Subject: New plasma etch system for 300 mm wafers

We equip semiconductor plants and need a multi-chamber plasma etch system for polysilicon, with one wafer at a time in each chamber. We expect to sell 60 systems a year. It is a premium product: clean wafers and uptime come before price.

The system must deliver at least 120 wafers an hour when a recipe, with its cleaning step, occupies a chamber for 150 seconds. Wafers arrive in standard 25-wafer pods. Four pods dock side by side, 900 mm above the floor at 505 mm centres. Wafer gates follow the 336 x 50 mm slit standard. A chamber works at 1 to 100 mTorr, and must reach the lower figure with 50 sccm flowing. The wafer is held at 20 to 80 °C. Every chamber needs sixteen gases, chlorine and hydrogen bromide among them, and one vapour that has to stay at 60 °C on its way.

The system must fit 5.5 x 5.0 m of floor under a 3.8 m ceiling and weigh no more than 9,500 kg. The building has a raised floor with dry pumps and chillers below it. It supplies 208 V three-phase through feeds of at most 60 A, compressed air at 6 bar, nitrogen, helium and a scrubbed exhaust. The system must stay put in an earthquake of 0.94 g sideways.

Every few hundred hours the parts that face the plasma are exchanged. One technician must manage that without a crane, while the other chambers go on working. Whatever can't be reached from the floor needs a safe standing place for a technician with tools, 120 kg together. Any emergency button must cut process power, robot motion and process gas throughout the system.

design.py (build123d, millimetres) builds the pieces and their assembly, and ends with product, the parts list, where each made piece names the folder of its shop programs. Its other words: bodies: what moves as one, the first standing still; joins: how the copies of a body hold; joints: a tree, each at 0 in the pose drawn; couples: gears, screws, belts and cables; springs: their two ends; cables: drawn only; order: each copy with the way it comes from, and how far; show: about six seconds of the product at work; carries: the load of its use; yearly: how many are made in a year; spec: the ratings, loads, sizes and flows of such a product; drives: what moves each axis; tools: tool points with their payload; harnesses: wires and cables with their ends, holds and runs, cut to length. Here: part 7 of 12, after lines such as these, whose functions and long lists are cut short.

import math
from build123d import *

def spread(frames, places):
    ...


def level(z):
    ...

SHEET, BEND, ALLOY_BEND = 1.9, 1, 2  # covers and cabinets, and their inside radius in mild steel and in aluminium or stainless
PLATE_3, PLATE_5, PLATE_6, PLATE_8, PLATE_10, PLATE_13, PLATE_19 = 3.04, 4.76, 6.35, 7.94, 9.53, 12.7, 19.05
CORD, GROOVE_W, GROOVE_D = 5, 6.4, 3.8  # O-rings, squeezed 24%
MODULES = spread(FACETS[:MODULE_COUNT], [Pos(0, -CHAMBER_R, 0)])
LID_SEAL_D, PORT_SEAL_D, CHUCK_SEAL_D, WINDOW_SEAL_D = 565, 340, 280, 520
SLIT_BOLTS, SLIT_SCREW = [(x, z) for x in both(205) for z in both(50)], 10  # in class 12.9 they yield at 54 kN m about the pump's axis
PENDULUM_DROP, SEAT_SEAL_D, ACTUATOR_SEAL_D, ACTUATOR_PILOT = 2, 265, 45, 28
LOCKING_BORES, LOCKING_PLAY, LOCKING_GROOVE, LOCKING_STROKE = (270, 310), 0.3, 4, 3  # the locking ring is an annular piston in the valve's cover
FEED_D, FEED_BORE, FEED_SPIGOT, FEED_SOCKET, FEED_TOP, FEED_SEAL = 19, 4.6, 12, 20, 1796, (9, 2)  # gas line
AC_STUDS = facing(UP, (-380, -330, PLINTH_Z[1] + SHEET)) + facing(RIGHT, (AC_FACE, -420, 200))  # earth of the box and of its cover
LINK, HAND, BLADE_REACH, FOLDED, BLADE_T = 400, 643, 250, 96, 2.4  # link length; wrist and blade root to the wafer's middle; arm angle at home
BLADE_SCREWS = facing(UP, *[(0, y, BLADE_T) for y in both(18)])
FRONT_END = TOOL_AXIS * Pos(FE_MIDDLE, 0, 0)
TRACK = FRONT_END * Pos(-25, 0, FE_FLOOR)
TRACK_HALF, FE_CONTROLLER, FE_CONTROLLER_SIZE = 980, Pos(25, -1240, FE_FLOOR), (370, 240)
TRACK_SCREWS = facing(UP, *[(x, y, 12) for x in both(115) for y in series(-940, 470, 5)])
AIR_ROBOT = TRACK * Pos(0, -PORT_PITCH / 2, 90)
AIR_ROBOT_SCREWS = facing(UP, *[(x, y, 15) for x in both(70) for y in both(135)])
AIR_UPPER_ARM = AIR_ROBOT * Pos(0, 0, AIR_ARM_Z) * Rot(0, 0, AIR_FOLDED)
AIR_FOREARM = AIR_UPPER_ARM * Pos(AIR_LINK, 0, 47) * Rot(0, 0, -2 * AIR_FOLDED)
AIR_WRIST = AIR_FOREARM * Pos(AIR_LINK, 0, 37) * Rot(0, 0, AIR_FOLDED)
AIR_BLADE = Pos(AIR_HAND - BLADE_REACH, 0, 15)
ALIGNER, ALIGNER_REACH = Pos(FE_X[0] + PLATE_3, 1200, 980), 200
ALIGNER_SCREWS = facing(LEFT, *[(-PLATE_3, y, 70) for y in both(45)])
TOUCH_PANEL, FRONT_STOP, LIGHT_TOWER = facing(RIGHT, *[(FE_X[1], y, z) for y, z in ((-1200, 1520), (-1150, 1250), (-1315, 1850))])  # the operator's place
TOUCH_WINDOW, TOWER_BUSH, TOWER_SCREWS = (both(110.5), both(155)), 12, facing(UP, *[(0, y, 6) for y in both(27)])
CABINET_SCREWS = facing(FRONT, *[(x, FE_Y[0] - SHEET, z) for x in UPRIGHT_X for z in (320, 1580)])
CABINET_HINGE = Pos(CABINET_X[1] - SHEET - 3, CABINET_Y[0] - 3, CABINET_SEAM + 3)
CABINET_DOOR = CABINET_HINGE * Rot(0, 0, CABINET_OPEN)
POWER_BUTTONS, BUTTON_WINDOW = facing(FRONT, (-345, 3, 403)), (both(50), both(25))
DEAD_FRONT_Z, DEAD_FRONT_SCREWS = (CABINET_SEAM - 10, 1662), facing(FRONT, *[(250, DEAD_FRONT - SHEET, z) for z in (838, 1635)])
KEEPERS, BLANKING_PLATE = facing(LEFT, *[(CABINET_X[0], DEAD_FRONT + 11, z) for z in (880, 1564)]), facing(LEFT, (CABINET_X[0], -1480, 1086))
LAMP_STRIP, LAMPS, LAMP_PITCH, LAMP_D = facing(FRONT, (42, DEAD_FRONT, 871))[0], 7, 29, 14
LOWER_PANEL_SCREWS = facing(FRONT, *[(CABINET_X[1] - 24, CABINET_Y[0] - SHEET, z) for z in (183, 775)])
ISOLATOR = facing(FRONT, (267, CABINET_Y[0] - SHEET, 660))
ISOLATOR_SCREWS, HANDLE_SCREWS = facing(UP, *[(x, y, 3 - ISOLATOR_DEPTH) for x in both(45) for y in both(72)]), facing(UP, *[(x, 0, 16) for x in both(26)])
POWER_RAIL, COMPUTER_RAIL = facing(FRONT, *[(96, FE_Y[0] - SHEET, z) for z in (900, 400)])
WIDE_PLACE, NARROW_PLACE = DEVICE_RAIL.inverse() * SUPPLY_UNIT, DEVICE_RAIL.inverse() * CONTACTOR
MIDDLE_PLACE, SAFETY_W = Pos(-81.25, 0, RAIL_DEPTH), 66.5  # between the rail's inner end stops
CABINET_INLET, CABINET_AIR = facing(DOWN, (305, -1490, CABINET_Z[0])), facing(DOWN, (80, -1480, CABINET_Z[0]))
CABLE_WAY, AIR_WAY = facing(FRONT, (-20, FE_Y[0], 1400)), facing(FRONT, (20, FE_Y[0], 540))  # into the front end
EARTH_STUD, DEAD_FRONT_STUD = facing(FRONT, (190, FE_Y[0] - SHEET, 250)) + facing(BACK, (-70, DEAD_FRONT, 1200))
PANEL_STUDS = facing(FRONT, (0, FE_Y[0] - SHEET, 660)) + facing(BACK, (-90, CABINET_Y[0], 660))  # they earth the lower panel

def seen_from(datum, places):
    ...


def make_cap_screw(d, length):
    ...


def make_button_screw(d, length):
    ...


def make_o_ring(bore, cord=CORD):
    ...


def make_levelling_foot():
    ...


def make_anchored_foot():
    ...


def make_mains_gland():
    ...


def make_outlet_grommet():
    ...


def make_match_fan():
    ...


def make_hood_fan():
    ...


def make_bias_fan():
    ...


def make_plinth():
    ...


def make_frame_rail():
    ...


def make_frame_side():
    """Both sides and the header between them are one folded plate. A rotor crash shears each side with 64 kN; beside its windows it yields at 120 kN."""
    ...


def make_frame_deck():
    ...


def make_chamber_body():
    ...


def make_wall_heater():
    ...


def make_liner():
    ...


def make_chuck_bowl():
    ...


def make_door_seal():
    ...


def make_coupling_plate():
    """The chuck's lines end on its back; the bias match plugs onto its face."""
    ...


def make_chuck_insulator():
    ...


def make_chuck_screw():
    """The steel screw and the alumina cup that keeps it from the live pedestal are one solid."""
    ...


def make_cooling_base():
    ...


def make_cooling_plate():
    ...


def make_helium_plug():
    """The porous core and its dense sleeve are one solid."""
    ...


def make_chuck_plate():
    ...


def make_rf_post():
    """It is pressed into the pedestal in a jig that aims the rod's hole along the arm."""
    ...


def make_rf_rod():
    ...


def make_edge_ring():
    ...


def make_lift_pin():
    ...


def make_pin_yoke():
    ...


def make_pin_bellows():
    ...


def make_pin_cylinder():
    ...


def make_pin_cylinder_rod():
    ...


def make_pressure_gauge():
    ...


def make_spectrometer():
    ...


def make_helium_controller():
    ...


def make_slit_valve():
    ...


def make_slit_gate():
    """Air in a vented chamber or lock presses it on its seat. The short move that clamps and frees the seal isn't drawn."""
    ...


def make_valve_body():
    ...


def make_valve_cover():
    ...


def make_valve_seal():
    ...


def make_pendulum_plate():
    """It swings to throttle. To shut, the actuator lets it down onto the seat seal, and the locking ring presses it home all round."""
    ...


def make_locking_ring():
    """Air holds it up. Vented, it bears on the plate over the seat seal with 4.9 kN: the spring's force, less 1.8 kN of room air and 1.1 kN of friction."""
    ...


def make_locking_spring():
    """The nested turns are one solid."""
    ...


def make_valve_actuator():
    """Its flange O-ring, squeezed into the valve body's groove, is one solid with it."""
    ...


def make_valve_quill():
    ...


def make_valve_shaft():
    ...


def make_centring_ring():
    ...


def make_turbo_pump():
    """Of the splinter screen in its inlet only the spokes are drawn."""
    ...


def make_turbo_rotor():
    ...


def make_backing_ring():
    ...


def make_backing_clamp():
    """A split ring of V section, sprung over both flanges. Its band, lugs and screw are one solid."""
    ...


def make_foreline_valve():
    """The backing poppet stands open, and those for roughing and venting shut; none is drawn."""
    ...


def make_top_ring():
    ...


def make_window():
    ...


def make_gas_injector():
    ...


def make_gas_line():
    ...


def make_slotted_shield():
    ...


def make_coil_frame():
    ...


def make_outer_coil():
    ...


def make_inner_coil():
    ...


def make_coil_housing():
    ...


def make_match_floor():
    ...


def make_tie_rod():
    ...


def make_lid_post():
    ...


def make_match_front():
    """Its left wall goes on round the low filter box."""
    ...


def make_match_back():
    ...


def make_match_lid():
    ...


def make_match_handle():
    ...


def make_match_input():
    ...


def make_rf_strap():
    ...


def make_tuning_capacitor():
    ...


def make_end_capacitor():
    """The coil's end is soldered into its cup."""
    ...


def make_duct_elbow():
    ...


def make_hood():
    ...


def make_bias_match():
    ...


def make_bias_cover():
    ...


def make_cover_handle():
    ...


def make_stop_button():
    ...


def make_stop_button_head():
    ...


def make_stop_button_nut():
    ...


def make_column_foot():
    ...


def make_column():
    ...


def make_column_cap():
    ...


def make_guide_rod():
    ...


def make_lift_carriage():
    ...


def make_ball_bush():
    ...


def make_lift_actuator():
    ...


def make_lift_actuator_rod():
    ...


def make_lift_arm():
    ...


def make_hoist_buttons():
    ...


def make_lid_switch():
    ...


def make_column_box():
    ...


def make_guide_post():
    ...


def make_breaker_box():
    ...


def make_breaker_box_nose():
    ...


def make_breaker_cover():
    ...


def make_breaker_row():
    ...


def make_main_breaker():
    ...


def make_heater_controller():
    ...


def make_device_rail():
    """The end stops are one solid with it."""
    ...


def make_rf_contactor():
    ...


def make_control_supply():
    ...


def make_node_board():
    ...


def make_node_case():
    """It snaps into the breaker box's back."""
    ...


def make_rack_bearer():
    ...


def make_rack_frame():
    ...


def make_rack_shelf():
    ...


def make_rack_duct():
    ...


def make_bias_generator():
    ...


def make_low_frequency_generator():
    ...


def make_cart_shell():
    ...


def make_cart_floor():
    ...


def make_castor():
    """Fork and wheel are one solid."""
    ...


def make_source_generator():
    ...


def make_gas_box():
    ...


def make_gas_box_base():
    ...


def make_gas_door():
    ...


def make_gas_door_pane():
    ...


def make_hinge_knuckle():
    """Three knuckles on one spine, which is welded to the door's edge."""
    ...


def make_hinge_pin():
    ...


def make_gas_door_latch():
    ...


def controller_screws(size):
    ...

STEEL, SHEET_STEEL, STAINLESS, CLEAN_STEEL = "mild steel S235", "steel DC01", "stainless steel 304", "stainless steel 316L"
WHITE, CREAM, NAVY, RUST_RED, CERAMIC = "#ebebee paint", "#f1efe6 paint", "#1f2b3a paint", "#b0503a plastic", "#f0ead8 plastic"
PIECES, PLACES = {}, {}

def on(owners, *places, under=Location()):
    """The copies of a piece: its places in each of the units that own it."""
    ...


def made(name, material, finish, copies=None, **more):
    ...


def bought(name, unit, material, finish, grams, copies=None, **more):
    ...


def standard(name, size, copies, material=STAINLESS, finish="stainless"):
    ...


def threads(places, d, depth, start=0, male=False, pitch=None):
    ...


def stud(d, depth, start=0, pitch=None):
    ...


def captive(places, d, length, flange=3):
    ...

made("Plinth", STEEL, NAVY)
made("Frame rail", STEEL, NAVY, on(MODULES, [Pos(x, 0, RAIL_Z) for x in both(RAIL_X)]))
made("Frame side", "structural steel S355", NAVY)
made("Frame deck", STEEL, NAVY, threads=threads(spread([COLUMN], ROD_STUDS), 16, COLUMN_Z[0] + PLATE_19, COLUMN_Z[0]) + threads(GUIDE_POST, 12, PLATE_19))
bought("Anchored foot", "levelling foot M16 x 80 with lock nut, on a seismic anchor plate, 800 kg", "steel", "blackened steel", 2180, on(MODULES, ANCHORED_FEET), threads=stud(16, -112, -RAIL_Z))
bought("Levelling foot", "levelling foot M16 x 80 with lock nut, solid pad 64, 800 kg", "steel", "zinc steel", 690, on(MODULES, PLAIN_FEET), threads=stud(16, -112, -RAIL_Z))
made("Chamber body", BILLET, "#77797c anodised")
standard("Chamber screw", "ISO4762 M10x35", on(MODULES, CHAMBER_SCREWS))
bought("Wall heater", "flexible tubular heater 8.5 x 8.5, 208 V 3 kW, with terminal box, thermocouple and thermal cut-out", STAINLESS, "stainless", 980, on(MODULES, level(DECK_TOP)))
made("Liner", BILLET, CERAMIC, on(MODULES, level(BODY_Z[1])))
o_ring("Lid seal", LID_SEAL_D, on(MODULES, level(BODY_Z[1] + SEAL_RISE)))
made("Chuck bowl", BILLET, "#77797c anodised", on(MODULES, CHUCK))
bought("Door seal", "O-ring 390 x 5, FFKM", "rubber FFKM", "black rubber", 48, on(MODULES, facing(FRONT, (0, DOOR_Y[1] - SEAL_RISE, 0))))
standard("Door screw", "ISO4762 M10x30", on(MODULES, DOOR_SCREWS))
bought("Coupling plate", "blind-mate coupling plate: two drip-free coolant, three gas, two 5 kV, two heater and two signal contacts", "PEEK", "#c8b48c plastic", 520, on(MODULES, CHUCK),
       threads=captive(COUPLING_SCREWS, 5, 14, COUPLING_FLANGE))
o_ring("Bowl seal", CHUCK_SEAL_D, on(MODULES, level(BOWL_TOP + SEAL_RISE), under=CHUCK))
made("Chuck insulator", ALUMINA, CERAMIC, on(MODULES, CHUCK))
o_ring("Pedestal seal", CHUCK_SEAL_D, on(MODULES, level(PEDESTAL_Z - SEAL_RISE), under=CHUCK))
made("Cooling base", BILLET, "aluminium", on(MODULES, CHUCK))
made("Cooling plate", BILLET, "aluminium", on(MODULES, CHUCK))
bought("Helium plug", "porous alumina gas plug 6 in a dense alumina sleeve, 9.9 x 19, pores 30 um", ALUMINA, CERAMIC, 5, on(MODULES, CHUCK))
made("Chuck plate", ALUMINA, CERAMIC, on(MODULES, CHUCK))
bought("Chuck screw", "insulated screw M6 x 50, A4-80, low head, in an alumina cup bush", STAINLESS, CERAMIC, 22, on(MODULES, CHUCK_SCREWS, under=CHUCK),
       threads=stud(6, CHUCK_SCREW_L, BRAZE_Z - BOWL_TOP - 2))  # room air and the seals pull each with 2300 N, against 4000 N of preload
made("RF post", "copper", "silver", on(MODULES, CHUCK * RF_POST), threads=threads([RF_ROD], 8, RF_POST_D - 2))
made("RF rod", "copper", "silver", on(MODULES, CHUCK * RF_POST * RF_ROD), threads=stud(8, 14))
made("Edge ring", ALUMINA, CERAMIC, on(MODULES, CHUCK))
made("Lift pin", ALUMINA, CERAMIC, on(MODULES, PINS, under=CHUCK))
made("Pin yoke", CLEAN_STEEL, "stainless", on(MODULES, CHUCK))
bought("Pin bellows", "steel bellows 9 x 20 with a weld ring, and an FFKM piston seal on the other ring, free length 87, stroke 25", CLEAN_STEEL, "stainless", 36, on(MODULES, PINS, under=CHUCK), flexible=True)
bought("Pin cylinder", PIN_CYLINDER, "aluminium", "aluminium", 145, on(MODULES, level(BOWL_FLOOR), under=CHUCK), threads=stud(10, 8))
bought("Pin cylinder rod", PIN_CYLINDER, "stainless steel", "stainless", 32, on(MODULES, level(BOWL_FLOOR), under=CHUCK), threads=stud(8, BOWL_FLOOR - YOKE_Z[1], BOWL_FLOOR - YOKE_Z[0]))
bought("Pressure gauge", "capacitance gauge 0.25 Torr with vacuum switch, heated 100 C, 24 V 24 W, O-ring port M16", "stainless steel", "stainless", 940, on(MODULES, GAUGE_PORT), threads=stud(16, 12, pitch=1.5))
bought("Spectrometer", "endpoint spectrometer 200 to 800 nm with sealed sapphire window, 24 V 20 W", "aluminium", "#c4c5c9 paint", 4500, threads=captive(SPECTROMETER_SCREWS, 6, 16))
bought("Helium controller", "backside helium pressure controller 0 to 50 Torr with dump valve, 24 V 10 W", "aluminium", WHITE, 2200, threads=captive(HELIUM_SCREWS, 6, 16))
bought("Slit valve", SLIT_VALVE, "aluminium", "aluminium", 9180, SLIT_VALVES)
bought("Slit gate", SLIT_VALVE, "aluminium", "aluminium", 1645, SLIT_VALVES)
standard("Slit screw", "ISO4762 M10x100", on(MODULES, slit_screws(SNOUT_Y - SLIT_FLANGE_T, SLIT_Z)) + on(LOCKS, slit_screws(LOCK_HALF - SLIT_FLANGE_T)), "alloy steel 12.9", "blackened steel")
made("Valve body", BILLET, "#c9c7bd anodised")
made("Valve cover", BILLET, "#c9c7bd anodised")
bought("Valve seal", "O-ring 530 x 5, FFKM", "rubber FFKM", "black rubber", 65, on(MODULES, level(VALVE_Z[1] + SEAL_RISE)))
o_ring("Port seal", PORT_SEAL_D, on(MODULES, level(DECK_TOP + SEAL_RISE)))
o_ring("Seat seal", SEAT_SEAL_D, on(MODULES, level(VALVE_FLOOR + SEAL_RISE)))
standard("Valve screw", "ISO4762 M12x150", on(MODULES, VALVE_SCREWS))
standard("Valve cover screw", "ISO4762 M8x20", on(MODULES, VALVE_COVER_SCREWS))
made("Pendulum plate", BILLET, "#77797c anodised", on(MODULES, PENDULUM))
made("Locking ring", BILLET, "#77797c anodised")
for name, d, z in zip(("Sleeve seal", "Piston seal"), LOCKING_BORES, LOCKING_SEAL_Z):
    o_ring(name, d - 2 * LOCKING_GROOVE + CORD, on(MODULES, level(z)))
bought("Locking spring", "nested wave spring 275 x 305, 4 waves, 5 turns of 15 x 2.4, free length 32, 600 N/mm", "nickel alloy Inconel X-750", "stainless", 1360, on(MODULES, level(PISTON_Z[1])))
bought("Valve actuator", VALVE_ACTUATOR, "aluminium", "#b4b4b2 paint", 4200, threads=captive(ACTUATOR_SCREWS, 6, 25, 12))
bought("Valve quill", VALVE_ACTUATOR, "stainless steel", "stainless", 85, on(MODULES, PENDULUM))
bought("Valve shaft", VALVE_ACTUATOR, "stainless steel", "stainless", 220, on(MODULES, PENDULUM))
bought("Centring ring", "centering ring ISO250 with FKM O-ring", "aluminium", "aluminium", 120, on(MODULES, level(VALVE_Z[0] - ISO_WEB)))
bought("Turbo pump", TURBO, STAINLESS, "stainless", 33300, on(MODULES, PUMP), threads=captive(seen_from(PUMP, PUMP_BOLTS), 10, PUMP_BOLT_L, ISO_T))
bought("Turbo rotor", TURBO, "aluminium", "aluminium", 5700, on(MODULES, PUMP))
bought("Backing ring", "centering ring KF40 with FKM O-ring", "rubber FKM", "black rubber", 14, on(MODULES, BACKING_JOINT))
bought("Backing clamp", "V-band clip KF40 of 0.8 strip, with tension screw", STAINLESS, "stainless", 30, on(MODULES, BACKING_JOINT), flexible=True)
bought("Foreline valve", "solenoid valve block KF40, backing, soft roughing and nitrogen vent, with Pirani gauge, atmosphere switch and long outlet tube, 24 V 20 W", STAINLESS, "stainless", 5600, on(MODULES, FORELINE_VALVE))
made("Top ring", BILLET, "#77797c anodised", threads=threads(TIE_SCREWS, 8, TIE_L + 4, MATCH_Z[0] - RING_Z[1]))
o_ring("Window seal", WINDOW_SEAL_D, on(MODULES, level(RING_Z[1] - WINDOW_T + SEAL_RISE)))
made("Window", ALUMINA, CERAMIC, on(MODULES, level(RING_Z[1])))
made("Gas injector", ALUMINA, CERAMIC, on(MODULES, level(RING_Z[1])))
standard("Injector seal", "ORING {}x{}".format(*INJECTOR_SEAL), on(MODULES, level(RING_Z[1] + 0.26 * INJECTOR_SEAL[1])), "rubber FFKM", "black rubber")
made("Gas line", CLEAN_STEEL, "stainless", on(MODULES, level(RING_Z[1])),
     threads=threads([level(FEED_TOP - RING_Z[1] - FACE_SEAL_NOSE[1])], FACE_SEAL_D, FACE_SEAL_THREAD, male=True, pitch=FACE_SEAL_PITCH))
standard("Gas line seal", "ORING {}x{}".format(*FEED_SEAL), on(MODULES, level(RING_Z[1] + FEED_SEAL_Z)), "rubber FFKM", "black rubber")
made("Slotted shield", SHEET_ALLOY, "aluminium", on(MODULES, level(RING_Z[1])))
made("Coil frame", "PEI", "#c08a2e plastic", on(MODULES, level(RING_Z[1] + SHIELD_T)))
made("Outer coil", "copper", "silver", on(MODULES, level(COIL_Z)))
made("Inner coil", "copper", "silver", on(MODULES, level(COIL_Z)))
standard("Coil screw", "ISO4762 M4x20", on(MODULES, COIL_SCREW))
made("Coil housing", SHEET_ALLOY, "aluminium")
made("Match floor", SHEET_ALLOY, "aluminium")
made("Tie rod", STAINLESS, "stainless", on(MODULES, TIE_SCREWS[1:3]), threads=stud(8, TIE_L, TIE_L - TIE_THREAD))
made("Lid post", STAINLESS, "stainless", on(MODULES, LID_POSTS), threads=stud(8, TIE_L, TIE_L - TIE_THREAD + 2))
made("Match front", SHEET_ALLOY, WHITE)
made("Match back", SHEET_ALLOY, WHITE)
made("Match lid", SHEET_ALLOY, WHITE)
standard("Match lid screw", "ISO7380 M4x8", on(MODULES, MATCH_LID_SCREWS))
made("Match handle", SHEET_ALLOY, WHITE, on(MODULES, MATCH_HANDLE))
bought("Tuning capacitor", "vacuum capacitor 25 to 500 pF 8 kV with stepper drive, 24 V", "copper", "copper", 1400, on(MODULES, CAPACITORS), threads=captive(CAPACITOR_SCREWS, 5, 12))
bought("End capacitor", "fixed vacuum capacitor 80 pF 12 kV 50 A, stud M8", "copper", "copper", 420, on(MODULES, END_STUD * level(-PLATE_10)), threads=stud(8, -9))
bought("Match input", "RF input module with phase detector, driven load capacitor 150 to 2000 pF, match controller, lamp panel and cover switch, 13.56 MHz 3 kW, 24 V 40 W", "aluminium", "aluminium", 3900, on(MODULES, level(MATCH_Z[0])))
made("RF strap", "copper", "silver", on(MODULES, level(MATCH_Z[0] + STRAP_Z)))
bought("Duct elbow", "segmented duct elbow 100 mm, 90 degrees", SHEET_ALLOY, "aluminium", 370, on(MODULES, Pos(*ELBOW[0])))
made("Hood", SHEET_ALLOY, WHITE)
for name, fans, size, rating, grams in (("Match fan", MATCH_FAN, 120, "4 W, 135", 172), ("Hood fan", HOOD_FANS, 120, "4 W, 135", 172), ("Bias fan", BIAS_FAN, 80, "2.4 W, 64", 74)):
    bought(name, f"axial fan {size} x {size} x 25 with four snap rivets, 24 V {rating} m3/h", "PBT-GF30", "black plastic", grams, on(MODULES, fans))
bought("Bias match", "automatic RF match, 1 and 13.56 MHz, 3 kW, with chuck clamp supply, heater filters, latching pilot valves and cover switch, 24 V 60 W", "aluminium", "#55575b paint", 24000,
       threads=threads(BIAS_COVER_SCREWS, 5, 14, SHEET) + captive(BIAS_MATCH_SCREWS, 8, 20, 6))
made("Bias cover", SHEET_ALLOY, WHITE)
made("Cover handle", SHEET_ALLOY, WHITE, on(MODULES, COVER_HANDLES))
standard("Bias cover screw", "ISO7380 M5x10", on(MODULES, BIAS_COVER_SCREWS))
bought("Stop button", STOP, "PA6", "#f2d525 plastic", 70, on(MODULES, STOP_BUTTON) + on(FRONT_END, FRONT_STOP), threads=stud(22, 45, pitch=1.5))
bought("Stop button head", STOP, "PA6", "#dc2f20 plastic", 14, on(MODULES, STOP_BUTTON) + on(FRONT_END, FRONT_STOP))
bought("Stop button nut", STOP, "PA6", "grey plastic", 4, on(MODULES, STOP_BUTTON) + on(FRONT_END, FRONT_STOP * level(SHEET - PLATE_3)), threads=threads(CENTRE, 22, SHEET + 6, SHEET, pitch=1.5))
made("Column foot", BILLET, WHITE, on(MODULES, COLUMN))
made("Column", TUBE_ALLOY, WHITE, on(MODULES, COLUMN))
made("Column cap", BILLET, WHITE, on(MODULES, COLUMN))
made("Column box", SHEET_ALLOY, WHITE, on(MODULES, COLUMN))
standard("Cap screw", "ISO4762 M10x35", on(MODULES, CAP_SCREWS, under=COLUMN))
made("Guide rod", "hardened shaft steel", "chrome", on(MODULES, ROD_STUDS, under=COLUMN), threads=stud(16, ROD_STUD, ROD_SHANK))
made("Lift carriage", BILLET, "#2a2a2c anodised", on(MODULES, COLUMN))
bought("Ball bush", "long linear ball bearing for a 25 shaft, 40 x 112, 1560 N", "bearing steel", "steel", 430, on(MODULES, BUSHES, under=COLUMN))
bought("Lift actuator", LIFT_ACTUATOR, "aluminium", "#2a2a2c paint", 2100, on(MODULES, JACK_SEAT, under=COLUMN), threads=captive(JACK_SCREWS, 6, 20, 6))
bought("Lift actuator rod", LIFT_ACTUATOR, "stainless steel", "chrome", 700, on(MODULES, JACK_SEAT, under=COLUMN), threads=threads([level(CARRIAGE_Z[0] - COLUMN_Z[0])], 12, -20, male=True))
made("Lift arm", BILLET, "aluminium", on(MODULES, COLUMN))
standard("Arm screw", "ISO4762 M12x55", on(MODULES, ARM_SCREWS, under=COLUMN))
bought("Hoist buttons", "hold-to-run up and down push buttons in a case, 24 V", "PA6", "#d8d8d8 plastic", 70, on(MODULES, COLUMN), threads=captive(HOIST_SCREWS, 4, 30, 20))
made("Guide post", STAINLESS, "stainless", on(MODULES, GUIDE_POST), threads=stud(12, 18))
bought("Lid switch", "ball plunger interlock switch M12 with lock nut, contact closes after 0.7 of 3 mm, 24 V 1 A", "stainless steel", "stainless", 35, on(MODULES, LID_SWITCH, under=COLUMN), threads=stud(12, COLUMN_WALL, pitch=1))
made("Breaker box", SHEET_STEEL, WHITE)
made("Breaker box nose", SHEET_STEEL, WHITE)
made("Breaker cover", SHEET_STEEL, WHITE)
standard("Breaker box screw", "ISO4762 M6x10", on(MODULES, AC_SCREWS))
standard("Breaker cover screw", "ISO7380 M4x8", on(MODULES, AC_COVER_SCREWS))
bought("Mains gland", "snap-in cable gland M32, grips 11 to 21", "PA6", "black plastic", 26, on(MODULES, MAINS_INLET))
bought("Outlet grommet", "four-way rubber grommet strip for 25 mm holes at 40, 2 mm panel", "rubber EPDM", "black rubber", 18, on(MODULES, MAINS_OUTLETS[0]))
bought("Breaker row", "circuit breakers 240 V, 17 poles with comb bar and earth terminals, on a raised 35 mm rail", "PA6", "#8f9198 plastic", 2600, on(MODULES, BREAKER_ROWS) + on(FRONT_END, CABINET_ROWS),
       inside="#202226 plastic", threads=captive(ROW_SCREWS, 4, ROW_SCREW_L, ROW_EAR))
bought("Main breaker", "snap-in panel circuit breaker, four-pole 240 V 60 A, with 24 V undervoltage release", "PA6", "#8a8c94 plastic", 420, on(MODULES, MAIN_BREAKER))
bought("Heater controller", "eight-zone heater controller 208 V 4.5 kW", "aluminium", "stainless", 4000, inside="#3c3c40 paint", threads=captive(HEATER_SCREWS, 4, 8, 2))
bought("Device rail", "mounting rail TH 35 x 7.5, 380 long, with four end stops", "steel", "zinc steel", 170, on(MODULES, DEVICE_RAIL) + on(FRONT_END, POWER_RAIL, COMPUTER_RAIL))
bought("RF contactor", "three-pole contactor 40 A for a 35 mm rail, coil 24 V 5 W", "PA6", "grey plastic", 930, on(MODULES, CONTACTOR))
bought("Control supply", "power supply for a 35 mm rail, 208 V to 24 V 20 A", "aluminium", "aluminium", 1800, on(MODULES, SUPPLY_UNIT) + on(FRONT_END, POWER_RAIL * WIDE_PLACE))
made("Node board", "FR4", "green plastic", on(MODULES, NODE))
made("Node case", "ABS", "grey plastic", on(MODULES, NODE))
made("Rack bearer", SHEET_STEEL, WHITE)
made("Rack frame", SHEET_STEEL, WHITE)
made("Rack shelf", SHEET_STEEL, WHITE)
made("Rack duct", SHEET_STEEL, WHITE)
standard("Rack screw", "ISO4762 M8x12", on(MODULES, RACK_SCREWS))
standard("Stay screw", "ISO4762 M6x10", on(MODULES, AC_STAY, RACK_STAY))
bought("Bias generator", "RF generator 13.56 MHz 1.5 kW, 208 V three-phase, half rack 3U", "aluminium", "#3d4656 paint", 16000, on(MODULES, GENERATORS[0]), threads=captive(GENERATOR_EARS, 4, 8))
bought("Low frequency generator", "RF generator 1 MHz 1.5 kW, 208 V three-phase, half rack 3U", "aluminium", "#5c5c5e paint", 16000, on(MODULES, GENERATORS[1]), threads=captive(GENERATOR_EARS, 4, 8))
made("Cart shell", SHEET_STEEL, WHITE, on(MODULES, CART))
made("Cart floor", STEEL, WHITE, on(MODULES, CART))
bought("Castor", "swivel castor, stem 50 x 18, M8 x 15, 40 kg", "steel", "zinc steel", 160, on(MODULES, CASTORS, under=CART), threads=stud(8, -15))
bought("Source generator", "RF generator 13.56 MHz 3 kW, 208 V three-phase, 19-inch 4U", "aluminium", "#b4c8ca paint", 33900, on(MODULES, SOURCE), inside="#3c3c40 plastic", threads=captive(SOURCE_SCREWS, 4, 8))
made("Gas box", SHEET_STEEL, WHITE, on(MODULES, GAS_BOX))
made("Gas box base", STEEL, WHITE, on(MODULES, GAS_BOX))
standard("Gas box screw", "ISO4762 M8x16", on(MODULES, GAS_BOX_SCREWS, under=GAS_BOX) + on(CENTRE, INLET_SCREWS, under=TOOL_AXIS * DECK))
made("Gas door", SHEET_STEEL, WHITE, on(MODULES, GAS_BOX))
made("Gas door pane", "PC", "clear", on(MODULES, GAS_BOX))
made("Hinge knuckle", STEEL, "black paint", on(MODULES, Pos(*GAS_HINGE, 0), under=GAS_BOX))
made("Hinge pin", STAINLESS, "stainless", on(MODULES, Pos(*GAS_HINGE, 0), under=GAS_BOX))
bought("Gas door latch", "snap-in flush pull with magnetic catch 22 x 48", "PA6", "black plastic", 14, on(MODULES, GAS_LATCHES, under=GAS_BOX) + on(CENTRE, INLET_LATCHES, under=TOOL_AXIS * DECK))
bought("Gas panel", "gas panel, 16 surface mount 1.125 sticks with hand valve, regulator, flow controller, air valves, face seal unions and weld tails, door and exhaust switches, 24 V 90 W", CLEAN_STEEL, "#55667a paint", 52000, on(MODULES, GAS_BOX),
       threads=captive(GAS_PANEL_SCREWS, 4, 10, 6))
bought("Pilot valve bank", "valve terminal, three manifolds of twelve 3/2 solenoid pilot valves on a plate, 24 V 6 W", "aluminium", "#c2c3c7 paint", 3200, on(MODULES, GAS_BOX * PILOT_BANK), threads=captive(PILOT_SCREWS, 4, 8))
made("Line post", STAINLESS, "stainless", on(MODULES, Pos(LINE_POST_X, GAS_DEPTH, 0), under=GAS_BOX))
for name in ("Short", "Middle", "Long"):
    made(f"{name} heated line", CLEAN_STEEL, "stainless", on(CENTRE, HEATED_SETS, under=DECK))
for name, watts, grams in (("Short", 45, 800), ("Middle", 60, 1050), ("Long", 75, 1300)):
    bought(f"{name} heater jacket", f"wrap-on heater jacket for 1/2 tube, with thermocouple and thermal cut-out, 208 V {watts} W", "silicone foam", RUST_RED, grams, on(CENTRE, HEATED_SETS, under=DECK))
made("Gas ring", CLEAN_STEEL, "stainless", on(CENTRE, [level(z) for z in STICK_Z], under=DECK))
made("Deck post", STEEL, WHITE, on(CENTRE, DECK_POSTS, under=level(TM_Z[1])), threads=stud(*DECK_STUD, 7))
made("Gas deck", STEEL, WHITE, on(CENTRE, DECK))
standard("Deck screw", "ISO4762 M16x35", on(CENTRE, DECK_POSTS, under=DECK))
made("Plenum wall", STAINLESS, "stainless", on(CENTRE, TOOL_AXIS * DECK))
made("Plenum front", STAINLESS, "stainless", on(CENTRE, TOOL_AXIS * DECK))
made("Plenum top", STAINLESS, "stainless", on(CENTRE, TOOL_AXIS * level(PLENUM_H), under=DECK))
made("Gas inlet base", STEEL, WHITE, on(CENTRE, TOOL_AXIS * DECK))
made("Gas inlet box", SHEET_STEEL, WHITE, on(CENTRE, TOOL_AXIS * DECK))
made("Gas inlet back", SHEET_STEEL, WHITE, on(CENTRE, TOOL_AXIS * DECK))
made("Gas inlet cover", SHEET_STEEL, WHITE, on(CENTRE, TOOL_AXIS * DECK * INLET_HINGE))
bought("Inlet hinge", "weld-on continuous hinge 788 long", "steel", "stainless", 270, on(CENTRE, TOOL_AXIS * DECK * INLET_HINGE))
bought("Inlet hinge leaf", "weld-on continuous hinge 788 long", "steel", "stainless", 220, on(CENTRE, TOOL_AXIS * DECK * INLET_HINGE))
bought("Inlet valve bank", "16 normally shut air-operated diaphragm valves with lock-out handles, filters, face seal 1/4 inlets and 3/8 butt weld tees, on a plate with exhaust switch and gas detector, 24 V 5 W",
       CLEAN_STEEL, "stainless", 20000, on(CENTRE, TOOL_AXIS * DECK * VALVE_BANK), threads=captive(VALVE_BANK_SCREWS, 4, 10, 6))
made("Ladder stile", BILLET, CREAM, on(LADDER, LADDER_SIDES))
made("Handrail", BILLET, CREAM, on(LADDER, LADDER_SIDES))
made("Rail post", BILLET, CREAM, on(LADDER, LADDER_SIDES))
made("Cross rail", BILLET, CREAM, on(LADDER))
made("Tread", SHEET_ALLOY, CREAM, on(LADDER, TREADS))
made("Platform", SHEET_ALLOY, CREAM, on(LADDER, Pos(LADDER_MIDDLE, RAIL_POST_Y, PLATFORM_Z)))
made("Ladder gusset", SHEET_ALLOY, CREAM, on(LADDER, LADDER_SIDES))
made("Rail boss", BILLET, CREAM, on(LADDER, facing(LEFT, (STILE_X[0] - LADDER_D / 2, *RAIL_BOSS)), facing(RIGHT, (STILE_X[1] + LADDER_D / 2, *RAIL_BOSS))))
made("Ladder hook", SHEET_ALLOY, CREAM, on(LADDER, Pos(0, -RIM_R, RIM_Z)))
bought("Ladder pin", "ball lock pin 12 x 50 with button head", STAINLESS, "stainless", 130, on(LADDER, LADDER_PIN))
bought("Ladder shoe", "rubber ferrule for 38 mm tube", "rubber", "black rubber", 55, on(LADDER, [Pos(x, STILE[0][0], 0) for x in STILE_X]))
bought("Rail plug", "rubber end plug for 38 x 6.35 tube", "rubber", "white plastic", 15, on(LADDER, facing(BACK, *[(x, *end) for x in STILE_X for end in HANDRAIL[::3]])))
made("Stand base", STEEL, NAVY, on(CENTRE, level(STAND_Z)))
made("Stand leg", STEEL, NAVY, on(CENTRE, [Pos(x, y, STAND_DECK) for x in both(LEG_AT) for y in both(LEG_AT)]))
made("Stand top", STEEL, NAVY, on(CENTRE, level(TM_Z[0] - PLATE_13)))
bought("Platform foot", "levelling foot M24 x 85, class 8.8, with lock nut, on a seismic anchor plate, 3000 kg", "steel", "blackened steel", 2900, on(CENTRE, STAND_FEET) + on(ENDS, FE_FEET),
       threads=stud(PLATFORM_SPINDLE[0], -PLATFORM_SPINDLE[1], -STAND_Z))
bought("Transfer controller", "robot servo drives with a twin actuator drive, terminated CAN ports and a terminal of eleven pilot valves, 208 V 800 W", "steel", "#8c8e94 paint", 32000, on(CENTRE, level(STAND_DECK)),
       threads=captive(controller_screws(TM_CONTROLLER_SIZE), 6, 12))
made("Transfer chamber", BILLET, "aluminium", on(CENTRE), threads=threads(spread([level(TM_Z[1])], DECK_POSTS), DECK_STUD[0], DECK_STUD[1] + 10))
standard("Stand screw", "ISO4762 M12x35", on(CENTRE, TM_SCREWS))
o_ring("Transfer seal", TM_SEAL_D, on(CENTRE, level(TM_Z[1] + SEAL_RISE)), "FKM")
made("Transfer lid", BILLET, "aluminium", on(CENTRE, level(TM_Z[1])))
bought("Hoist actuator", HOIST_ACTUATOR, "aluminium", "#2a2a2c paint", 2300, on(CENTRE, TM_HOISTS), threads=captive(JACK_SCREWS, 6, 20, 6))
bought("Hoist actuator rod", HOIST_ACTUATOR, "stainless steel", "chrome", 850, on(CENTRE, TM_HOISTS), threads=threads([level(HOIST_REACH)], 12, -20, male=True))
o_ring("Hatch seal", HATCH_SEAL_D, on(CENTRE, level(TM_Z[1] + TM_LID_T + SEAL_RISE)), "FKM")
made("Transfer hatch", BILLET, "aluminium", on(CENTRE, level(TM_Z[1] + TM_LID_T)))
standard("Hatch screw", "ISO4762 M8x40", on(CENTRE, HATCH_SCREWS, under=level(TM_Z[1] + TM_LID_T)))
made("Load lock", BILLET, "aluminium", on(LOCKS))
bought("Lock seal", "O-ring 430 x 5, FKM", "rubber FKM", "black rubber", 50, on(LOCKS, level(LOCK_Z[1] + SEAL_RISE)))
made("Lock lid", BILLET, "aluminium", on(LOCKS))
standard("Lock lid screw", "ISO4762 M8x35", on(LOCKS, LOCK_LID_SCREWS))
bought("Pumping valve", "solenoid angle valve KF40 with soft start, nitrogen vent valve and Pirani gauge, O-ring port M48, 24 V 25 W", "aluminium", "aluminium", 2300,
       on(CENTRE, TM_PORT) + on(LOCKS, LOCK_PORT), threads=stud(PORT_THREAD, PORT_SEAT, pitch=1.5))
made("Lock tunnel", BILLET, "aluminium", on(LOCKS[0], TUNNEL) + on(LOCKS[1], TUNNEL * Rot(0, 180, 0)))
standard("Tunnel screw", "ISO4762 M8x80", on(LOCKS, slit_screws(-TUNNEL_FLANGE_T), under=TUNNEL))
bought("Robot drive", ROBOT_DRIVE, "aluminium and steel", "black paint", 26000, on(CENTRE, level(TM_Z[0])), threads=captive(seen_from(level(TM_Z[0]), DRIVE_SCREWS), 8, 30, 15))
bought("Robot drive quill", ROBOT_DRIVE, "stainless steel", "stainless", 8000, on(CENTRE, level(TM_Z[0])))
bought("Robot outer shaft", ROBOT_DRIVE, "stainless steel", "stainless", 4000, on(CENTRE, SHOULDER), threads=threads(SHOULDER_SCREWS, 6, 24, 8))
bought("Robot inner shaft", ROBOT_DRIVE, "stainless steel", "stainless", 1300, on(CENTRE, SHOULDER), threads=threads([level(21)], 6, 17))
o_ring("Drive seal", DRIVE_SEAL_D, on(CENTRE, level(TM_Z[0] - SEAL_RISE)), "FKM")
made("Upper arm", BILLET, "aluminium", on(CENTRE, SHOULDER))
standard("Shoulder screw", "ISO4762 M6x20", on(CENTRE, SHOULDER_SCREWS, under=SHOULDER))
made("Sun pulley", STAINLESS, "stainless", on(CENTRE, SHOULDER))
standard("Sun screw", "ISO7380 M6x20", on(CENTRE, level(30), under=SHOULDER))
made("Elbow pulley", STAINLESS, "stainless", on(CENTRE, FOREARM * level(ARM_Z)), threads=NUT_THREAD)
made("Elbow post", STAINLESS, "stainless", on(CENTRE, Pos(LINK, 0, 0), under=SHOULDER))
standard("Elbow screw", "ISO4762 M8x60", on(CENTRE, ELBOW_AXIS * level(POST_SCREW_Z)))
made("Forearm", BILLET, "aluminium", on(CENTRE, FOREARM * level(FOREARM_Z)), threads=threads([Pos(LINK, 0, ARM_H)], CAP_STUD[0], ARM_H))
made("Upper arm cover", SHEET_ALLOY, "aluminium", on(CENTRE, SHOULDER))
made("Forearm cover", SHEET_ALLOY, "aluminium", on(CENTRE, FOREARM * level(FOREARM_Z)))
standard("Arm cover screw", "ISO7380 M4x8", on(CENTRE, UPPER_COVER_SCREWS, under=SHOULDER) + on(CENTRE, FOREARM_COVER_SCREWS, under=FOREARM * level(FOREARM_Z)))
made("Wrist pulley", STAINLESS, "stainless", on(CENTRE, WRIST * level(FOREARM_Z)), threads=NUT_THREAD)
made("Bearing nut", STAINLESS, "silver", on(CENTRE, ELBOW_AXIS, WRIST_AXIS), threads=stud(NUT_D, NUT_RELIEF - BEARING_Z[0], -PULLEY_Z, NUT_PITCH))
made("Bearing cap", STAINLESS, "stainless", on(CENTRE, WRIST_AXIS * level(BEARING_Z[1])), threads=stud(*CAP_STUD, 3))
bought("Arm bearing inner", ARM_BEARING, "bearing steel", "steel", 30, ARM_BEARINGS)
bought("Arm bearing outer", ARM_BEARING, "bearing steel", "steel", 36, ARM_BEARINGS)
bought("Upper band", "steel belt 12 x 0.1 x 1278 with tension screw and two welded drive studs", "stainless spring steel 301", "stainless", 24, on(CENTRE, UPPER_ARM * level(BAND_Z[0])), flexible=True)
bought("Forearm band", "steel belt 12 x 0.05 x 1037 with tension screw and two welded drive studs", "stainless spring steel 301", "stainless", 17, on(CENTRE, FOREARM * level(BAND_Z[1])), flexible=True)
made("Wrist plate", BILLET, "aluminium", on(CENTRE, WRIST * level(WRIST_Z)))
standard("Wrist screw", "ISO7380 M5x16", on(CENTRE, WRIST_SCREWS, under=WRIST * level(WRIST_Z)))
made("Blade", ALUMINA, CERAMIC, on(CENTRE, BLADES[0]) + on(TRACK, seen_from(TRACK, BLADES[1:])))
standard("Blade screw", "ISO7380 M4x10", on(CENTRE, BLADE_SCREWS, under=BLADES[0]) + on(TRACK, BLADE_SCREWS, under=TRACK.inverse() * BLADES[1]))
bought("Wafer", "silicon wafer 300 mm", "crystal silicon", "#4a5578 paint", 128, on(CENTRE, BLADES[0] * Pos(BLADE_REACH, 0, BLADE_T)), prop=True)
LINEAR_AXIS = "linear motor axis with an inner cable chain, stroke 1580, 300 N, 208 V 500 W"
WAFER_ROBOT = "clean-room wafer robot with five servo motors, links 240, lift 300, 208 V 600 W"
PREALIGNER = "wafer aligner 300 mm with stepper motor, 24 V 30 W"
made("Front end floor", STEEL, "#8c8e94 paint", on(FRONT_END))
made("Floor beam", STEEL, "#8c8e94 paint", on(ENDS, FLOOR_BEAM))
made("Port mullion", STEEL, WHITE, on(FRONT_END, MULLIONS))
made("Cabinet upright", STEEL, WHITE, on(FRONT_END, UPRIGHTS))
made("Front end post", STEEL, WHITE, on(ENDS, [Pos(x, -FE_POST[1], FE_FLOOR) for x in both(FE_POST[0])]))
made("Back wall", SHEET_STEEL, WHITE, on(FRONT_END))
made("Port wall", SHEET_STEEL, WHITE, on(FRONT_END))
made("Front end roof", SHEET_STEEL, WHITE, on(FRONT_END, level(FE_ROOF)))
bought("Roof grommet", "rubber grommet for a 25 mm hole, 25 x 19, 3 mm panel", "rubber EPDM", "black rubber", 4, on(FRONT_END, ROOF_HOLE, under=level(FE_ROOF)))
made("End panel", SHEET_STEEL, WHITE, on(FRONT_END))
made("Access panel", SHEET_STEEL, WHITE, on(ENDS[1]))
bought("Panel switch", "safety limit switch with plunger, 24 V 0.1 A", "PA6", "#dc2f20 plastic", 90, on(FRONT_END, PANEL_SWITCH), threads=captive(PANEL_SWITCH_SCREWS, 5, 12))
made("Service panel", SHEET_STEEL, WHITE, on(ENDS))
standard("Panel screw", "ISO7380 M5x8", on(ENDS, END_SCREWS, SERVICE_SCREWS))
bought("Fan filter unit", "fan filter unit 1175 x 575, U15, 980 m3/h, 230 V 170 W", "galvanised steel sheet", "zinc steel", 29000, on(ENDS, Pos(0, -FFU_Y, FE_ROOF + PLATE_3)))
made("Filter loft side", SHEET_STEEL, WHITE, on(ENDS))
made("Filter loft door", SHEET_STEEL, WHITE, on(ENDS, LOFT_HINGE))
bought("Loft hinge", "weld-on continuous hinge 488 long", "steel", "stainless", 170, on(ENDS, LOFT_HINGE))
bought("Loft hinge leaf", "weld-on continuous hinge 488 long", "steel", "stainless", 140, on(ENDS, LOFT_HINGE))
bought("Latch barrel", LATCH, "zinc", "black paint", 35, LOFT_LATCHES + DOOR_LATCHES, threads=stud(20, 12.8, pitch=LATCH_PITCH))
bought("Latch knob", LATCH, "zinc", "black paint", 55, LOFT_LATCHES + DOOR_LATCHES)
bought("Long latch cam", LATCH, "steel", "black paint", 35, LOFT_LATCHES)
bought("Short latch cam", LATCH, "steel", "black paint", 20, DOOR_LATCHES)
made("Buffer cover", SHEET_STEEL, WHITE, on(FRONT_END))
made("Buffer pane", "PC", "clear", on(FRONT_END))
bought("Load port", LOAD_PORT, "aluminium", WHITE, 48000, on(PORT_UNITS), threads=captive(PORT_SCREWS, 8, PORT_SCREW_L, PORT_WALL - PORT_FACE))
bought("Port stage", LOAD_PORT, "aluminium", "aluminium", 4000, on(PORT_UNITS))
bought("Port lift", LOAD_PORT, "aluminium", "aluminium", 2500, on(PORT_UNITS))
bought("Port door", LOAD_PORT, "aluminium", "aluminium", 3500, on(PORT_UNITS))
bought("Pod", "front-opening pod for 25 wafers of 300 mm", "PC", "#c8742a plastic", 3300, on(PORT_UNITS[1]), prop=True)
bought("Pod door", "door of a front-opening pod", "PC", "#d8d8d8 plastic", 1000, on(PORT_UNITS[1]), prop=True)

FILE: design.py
bought("Track", LINEAR_AXIS, "aluminium and steel", "aluminium", 48000, on(TRACK), threads=captive(TRACK_SCREWS, 8, 20, 12))
bought("Track carriage", LINEAR_AXIS, "aluminium and steel", "black paint", 6000, on(TRACK, seen_from(TRACK, [AIR_ROBOT])), threads=threads(AIR_ROBOT_SCREWS, 8, 35, 15))
for name, place, grams in (("base", AIR_ROBOT, 21000), ("column", AIR_ROBOT, 6000), ("upper arm", AIR_UPPER_ARM, 2500), ("forearm", AIR_FOREARM, 1400), ("wrist", AIR_WRIST, 400)):
    bought(f"Air robot {name}", WAFER_ROBOT, "aluminium", WHITE, grams, on(TRACK, seen_from(TRACK, [place])))

PIECES["Air robot wrist"]["threads"] = threads(spread([AIR_BLADE], BLADE_SCREWS), 4, 14, BLADE_T)
PIECES["Air robot base"]["threads"] = captive(AIR_ROBOT_SCREWS, 8, 30, 15)
bought("Front end controller", "robot and track servo drives with 24 V supply and air manifold, 208 V 1500 W", "steel", "#8c8e94 paint", 14000, on(FRONT_END, FE_CONTROLLER),
       threads=captive(controller_screws(FE_CONTROLLER_SIZE), 6, 12))
bought("Aligner", PREALIGNER, "aluminium", WHITE, 3800, on(FRONT_END, ALIGNER), threads=threads(ALIGNER_SCREWS, 6, 20, PLATE_3))
bought("Aligner chuck", PREALIGNER, "PEEK", "black plastic", 60, on(FRONT_END, Pos(ALIGNER_REACH, 0, 0), under=ALIGNER))
standard("Aligner screw", "ISO4762 M6x16", on(FRONT_END, ALIGNER_SCREWS, under=ALIGNER))
bought("Touch panel", "touch panel 12 inch with spring clips, cut-out 310 x 221, 24 V 20 W", "aluminium", "#2a2a2c paint", 2800, on(FRONT_END, TOUCH_PANEL))
bought("Light tower", "light tower 50 mm, 3 segments, on a wall foot, LED 24 V 4 W", "PC", "#d8d8d8 plastic", 380, on(FRONT_END, LIGHT_TOWER), threads=captive(TOWER_SCREWS, 4, 12, 6))

# Power cabinet
made("Power cabinet", SHEET_STEEL, WHITE, on(FRONT_END))
standard("Cabinet screw", "ISO4762 M8x20", on(FRONT_END, CABINET_SCREWS))
bought("Cabinet gland", "snap-in cable gland M25, grips 9 to 17", "PA6", "black plastic", 20, on(FRONT_END, CABINET_INLET))
bought("Cable way grommet", "oblong rubber grommet 120 x 88, 4 mm panel", "rubber EPDM", "black rubber", 17, on(FRONT_END, CABLE_WAY[0] * level(SHEET)))
bought("Earth stud", "weld-on earth stud M6 with toothed washer and nut", "steel", "zinc steel", 9, on(FRONT_END, EARTH_STUD, DEAD_FRONT_STUD, PANEL_STUDS) + on(MODULES, AC_STUDS))
bought("Drive contactor", "three-pole contactor 40 A with mirror contact, for a 35 mm rail, coil 24 V 5 W", "PA6", "grey plastic", 950, on(FRONT_END, POWER_RAIL * NARROW_PLACE))
bought("Safety controller", "safety controller for a 35 mm rail, 24 V 8 W", "PA6", "#f2d525 plastic", 420, on(FRONT_END, POWER_RAIL * MIDDLE_PLACE))
bought("System computer", "fanless industrial computer for a 35 mm rail, 24 V 60 W", "aluminium", "#2a2a2c paint", 2200, on(FRONT_END, COMPUTER_RAIL * WIDE_PLACE))
bought("Network switch", "eight-port Ethernet hub for a 35 mm rail, 24 V 6 W", "aluminium", "#55575b paint", 520, on(FRONT_END, COMPUTER_RAIL * NARROW_PLACE))
made("Dead front", SHEET_STEEL, WHITE, on(FRONT_END))
bought("Lamp strip", "self-adhesive indicator strip, seven green LED lamps 14 mm, 24 V 1 W", "PC", "#58e0a0 plastic", 30, on(FRONT_END, LAMP_STRIP))
bought("Dead front keeper", "snap-in panel edge keeper 29 x 56", "PA6", "black plastic", 20, on(FRONT_END, KEEPERS))
bought("Blanking plate", "snap-in blanking plate 29 x 56", "PA6", "black plastic", 16, on(FRONT_END, BLANKING_PLATE))
made("Cabinet lower panel", SHEET_STEEL, WHITE, on(FRONT_END))
bought("Thumb screw", "knurled panel screw M4 x 8", "steel", "black plastic", 12, on(FRONT_END, DEAD_FRONT_SCREWS, LOWER_PANEL_SCREWS), threads=stud(4, 8))
made("Cabinet door", SHEET_STEEL, WHITE, on(FRONT_END, CABINET_DOOR))
bought("Power buttons", "snap-in on and off push buttons, 24 V", "PA6", "black plastic", 70, on(FRONT_END, POWER_BUTTONS, under=CABINET_DOOR))
bought("Cabinet hinge", "weld-on continuous hinge 884 long", "steel", "stainless", 300, on(FRONT_END, CABINET_HINGE))
bought("Cabinet hinge leaf", "weld-on continuous hinge 884 long", "steel", "stainless", 250, on(FRONT_END, CABINET_DOOR))
bought("Isolator handle", "door coupling handle for an 8 mm shaft, padlockable, frees the panel only when off", "PA6", "black plastic", 110, on(FRONT_END, ISOLATOR), threads=captive(HANDLE_SCREWS, 4, 20, 16))
bought("Isolator", "base-mounted isolator switch with shaft and terminal shrouds, three-pole 208 V 100 A", "PA6", "grey plastic", 1100, on(FRONT_END, ISOLATOR), threads=captive(ISOLATOR_SCREWS, 4, 6))


def copies(name, piece):
    return [place * piece for _, place in PLACES[name]]


if __name__ == "__main__":
    assembly = Compound(children=[
        *copies("Plinth", make_plinth()),  # Plinth
        *copies("Frame rail", make_frame_rail()),  # Frame rail
        *copies("Frame side", make_frame_side()),  # Frame side
        *copies("Frame deck", make_frame_deck()),  # Frame deck
        *copies("Anchored foot", make_anchored_foot()),  # Anchored foot
        *copies("Levelling foot", make_levelling_foot()),  # Levelling foot
        *copies("Chamber body", make_chamber_body()),  # Chamber body
        *copies("Chamber screw", make_cap_screw(10, 35)),  # Chamber screw
        *copies("Wall heater", make_wall_heater()),  # Wall heater
        *copies("Liner", make_liner()),  # Liner
        *copies("Lid seal", make_o_ring(560)),  # Lid seal
        *copies("Chuck bowl", make_chuck_bowl()),  # Chuck bowl
        *copies("Door seal", make_door_seal()),  # Door seal
        *copies("Door screw", make_cap_screw(10, 30)),  # Door screw
        *copies("Coupling plate", make_coupling_plate()),  # Coupling plate
        *copies("Bowl seal", make_o_ring(275)),  # Bowl seal
        *copies("Chuck insulator", make_chuck_insulator()),  # Chuck insulator
        *copies("Pedestal seal", make_o_ring(275)),  # Pedestal seal
        *copies("Cooling base", make_cooling_base()),  # Cooling base
        *copies("Cooling plate", make_cooling_plate()),  # Cooling plate
        *copies("Helium plug", make_helium_plug()),  # Helium plug
        *copies("Chuck plate", make_chuck_plate()),  # Chuck plate
        *copies("Chuck screw", make_chuck_screw()),  # Chuck screw
        *copies("RF post", make_rf_post()),  # RF post
        *copies("RF rod", make_rf_rod()),  # RF rod
        *copies("Edge ring", make_edge_ring()),  # Edge ring
        *copies("Lift pin", make_lift_pin()),  # Lift pin
        *copies("Pin yoke", make_pin_yoke()),  # Pin yoke
        *copies("Pin bellows", make_pin_bellows()),  # Pin bellows
        *copies("Pin cylinder", make_pin_cylinder()),  # Pin cylinder
        *copies("Pin cylinder rod", make_pin_cylinder_rod()),  # Pin cylinder rod
        *copies("Pressure gauge", make_pressure_gauge()),  # Pressure gauge
        *copies("Spectrometer", make_spectrometer()),  # Spectrometer
        *copies("Helium controller", make_helium_controller()),  # Helium controller
        *copies("Slit valve", make_slit_valve()),  # Slit valve
        *copies("Slit gate", make_slit_gate()),  # Slit gate
        *copies("Slit screw", make_cap_screw(SLIT_SCREW, 100)),  # Slit screw
        *copies("Valve body", make_valve_body()),  # Valve body
        *copies("Valve cover", make_valve_cover()),  # Valve cover
        *copies("Valve seal", make_valve_seal()),  # Valve seal
        *copies("Port seal", make_o_ring(PORT_SEAL_D - CORD)),  # Port seal
        *copies("Seat seal", make_o_ring(SEAT_SEAL_D - CORD)),  # Seat seal
        *copies("Valve screw", make_cap_screw(12, 150)),  # Valve screw
        *copies("Valve cover screw", make_cap_screw(8, 20)),  # Valve cover screw
        *copies("Pendulum plate", make_pendulum_plate()),  # Pendulum plate
        *copies("Locking ring", make_locking_ring()),  # Locking ring
        *copies("Sleeve seal", make_o_ring(LOCKING_BORES[0] - 2 * LOCKING_GROOVE)),  # Sleeve seal
        *copies("Piston seal", make_o_ring(LOCKING_BORES[1] - 2 * LOCKING_GROOVE)),  # Piston seal
        *copies("Locking spring", make_locking_spring()),  # Locking spring
        *copies("Valve actuator", make_valve_actuator()),  # Valve actuator
        *copies("Valve quill", make_valve_quill()),  # Valve quill
        *copies("Valve shaft", make_valve_shaft()),  # Valve shaft
        *copies("Centring ring", make_centring_ring()),  # Centring ring
        *copies("Turbo pump", make_turbo_pump()),  # Turbo pump
        *copies("Turbo rotor", make_turbo_rotor()),  # Turbo rotor
        *copies("Backing ring", make_backing_ring()),  # Backing ring
        *copies("Backing clamp", make_backing_clamp()),  # Backing clamp
        *copies("Foreline valve", make_foreline_valve()),  # Foreline valve
        *copies("Top ring", make_top_ring()),  # Top ring
        *copies("Window seal", make_o_ring(515)),  # Window seal
        *copies("Window", make_window()),  # Window
        *copies("Gas injector", make_gas_injector()),  # Gas injector
        *copies("Injector seal", make_o_ring(47, 3)),  # Injector seal
        *copies("Gas line", make_gas_line()),  # Gas line
        *copies("Gas line seal", make_o_ring(*FEED_SEAL)),  # Gas line seal
        *copies("Slotted shield", make_slotted_shield()),  # Slotted shield
        *copies("Coil frame", make_coil_frame()),  # Coil frame
        *copies("Outer coil", make_outer_coil()),  # Outer coil
        *copies("Inner coil", make_inner_coil()),  # Inner coil
        *copies("Coil screw", make_cap_screw(4, 20)),  # Coil screw
        *copies("Coil housing", make_coil_housing()),  # Coil housing
        *copies("Match floor", make_match_floor()),  # Match floor
        *copies("Tie rod", make_tie_rod()),  # Tie rod
        *copies("Lid post", make_lid_post()),  # Lid post
        *copies("Match front", make_match_front()),  # Match front
        *copies("Match back", make_match_back()),  # Match back
        *copies("Match lid", make_match_lid()),  # Match lid
        *copies("Match lid screw", make_button_screw(4, 8)),  # Match lid screw
        *copies("Match handle", make_match_handle()),  # Match handle
        *copies("Tuning capacitor", make_tuning_capacitor()),  # Tuning capacitor
        *copies("End capacitor", make_end_capacitor()),  # End capacitor
        *copies("Match input", make_match_input()),  # Match input
        *copies("RF strap", make_rf_strap()),  # RF strap
        *copies("Duct elbow", make_duct_elbow()),  # Duct elbow
        *copies("Hood", make_hood()),  # Hood
        *copies("Match fan", make_match_fan()),  # Match fan
        *copies("Hood fan", make_hood_fan()),  # Hood fan
        *copies("Bias fan", make_bias_fan()),  # Bias fan
        *copies("Bias match", make_bias_match()),  # Bias match
        *copies("Bias cover", make_bias_cover()),  # Bias cover
        *copies("Cover handle", make_cover_handle()),  # Cover handle
        *copies("Bias cover screw", make_button_screw(5, 10)),  # Bias cover screw
        *copies("Stop button", make_stop_button()),  # Stop button
        *copies("Stop button head", make_stop_button_head()),  # Stop button head
        *copies("Stop button nut", make_stop_button_nut()),  # Stop button nut
        *copies("Column foot", make_column_foot()),  # Column foot
        *copies("Column", make_column()),  # Column
        *copies("Column cap", make_column_cap()),  # Column cap
        *copies("Column box", make_column_box()),  # Column box
        *copies("Cap screw", make_cap_screw(10, 35)),  # Cap screw
        *copies("Guide rod", make_guide_rod()),  # Guide rod
        *copies("Lift carriage", make_lift_carriage()),  # Lift carriage
        *copies("Ball bush", make_ball_bush()),  # Ball bush
        *copies("Lift actuator", make_lift_actuator()),  # Lift actuator
        *copies("Lift actuator rod", make_lift_actuator_rod()),  # Lift actuator rod
        *copies("Lift arm", make_lift_arm()),  # Lift arm
        *copies("Arm screw", make_cap_screw(12, 55)),  # Arm screw
        *copies("Hoist buttons", make_hoist_buttons()),  # Hoist buttons
        *copies("Guide post", make_guide_post()),  # Guide post
        *copies("Lid switch", make_lid_switch()),  # Lid switch
        *copies("Breaker box", make_breaker_box()),  # Breaker box
        *copies("Breaker box nose", make_breaker_box_nose()),  # Breaker box nose
        *copies("Breaker cover", make_breaker_cover()),  # Breaker cover
        *copies("Breaker box screw", make_cap_screw(6, 10)),  # Breaker box screw
        *copies("Breaker cover screw", make_button_screw(4, 8)),  # Breaker cover screw
        *copies("Mains gland", make_mains_gland()),  # Mains gland
        *copies("Outlet grommet", make_outlet_grommet()),  # Outlet grommet
        *copies("Breaker row", make_breaker_row()),  # Breaker row
        *copies("Main breaker", make_main_breaker()),  # Main breaker
        *copies("Heater controller", make_heater_controller()),  # Heater controller
        *copies("Device rail", make_device_rail()),  # Device rail
        *copies("RF contactor", make_rf_contactor()),  # RF contactor
        *copies("Control supply", make_control_supply()),  # Control supply
        *copies("Node board", make_node_board()),  # Node board
        *copies("Node case", make_node_case()),  # Node case
        *copies("Rack bearer", make_rack_bearer()),  # Rack bearer
        *copies("Rack frame", make_rack_frame()),  # Rack frame
        *copies("Rack shelf", make_rack_shelf()),  # Rack shelf
        *copies("Rack duct", make_rack_duct()),  # Rack duct
        *copies("Rack screw", make_cap_screw(8, 12)),  # Rack screw
        *copies("Stay screw", make_cap_screw(6, 10)),  # Stay screw
        *copies("Bias generator", make_bias_generator()),  # Bias generator
        *copies("Low frequency generator", make_low_frequency_generator()),  # Low frequency generator
        *copies("Cart shell", make_cart_shell()),  # Cart shell
        *copies("Cart floor", make_cart_floor()),  # Cart floor
        *copies("Castor", make_castor()),  # Castor
        *copies("Source generator", make_source_generator()),  # Source generator
        *copies("Gas box", make_gas_box()),  # Gas box
        *copies("Gas box base", make_gas_box_base()),  # Gas box base
        *copies("Gas box screw", make_cap_screw(8, 16)),  # Gas box screw
        *copies("Gas door", make_gas_door()),  # Gas door
        *copies("Gas door pane", make_gas_door_pane()),  # Gas door pane
        *copies("Hinge knuckle", make_hinge_knuckle()),  # Hinge knuckle
        *copies("Hinge pin", make_hinge_pin()),  # Hinge pin
        *copies("Gas door latch", make_gas_door_latch()),  # Gas door latch
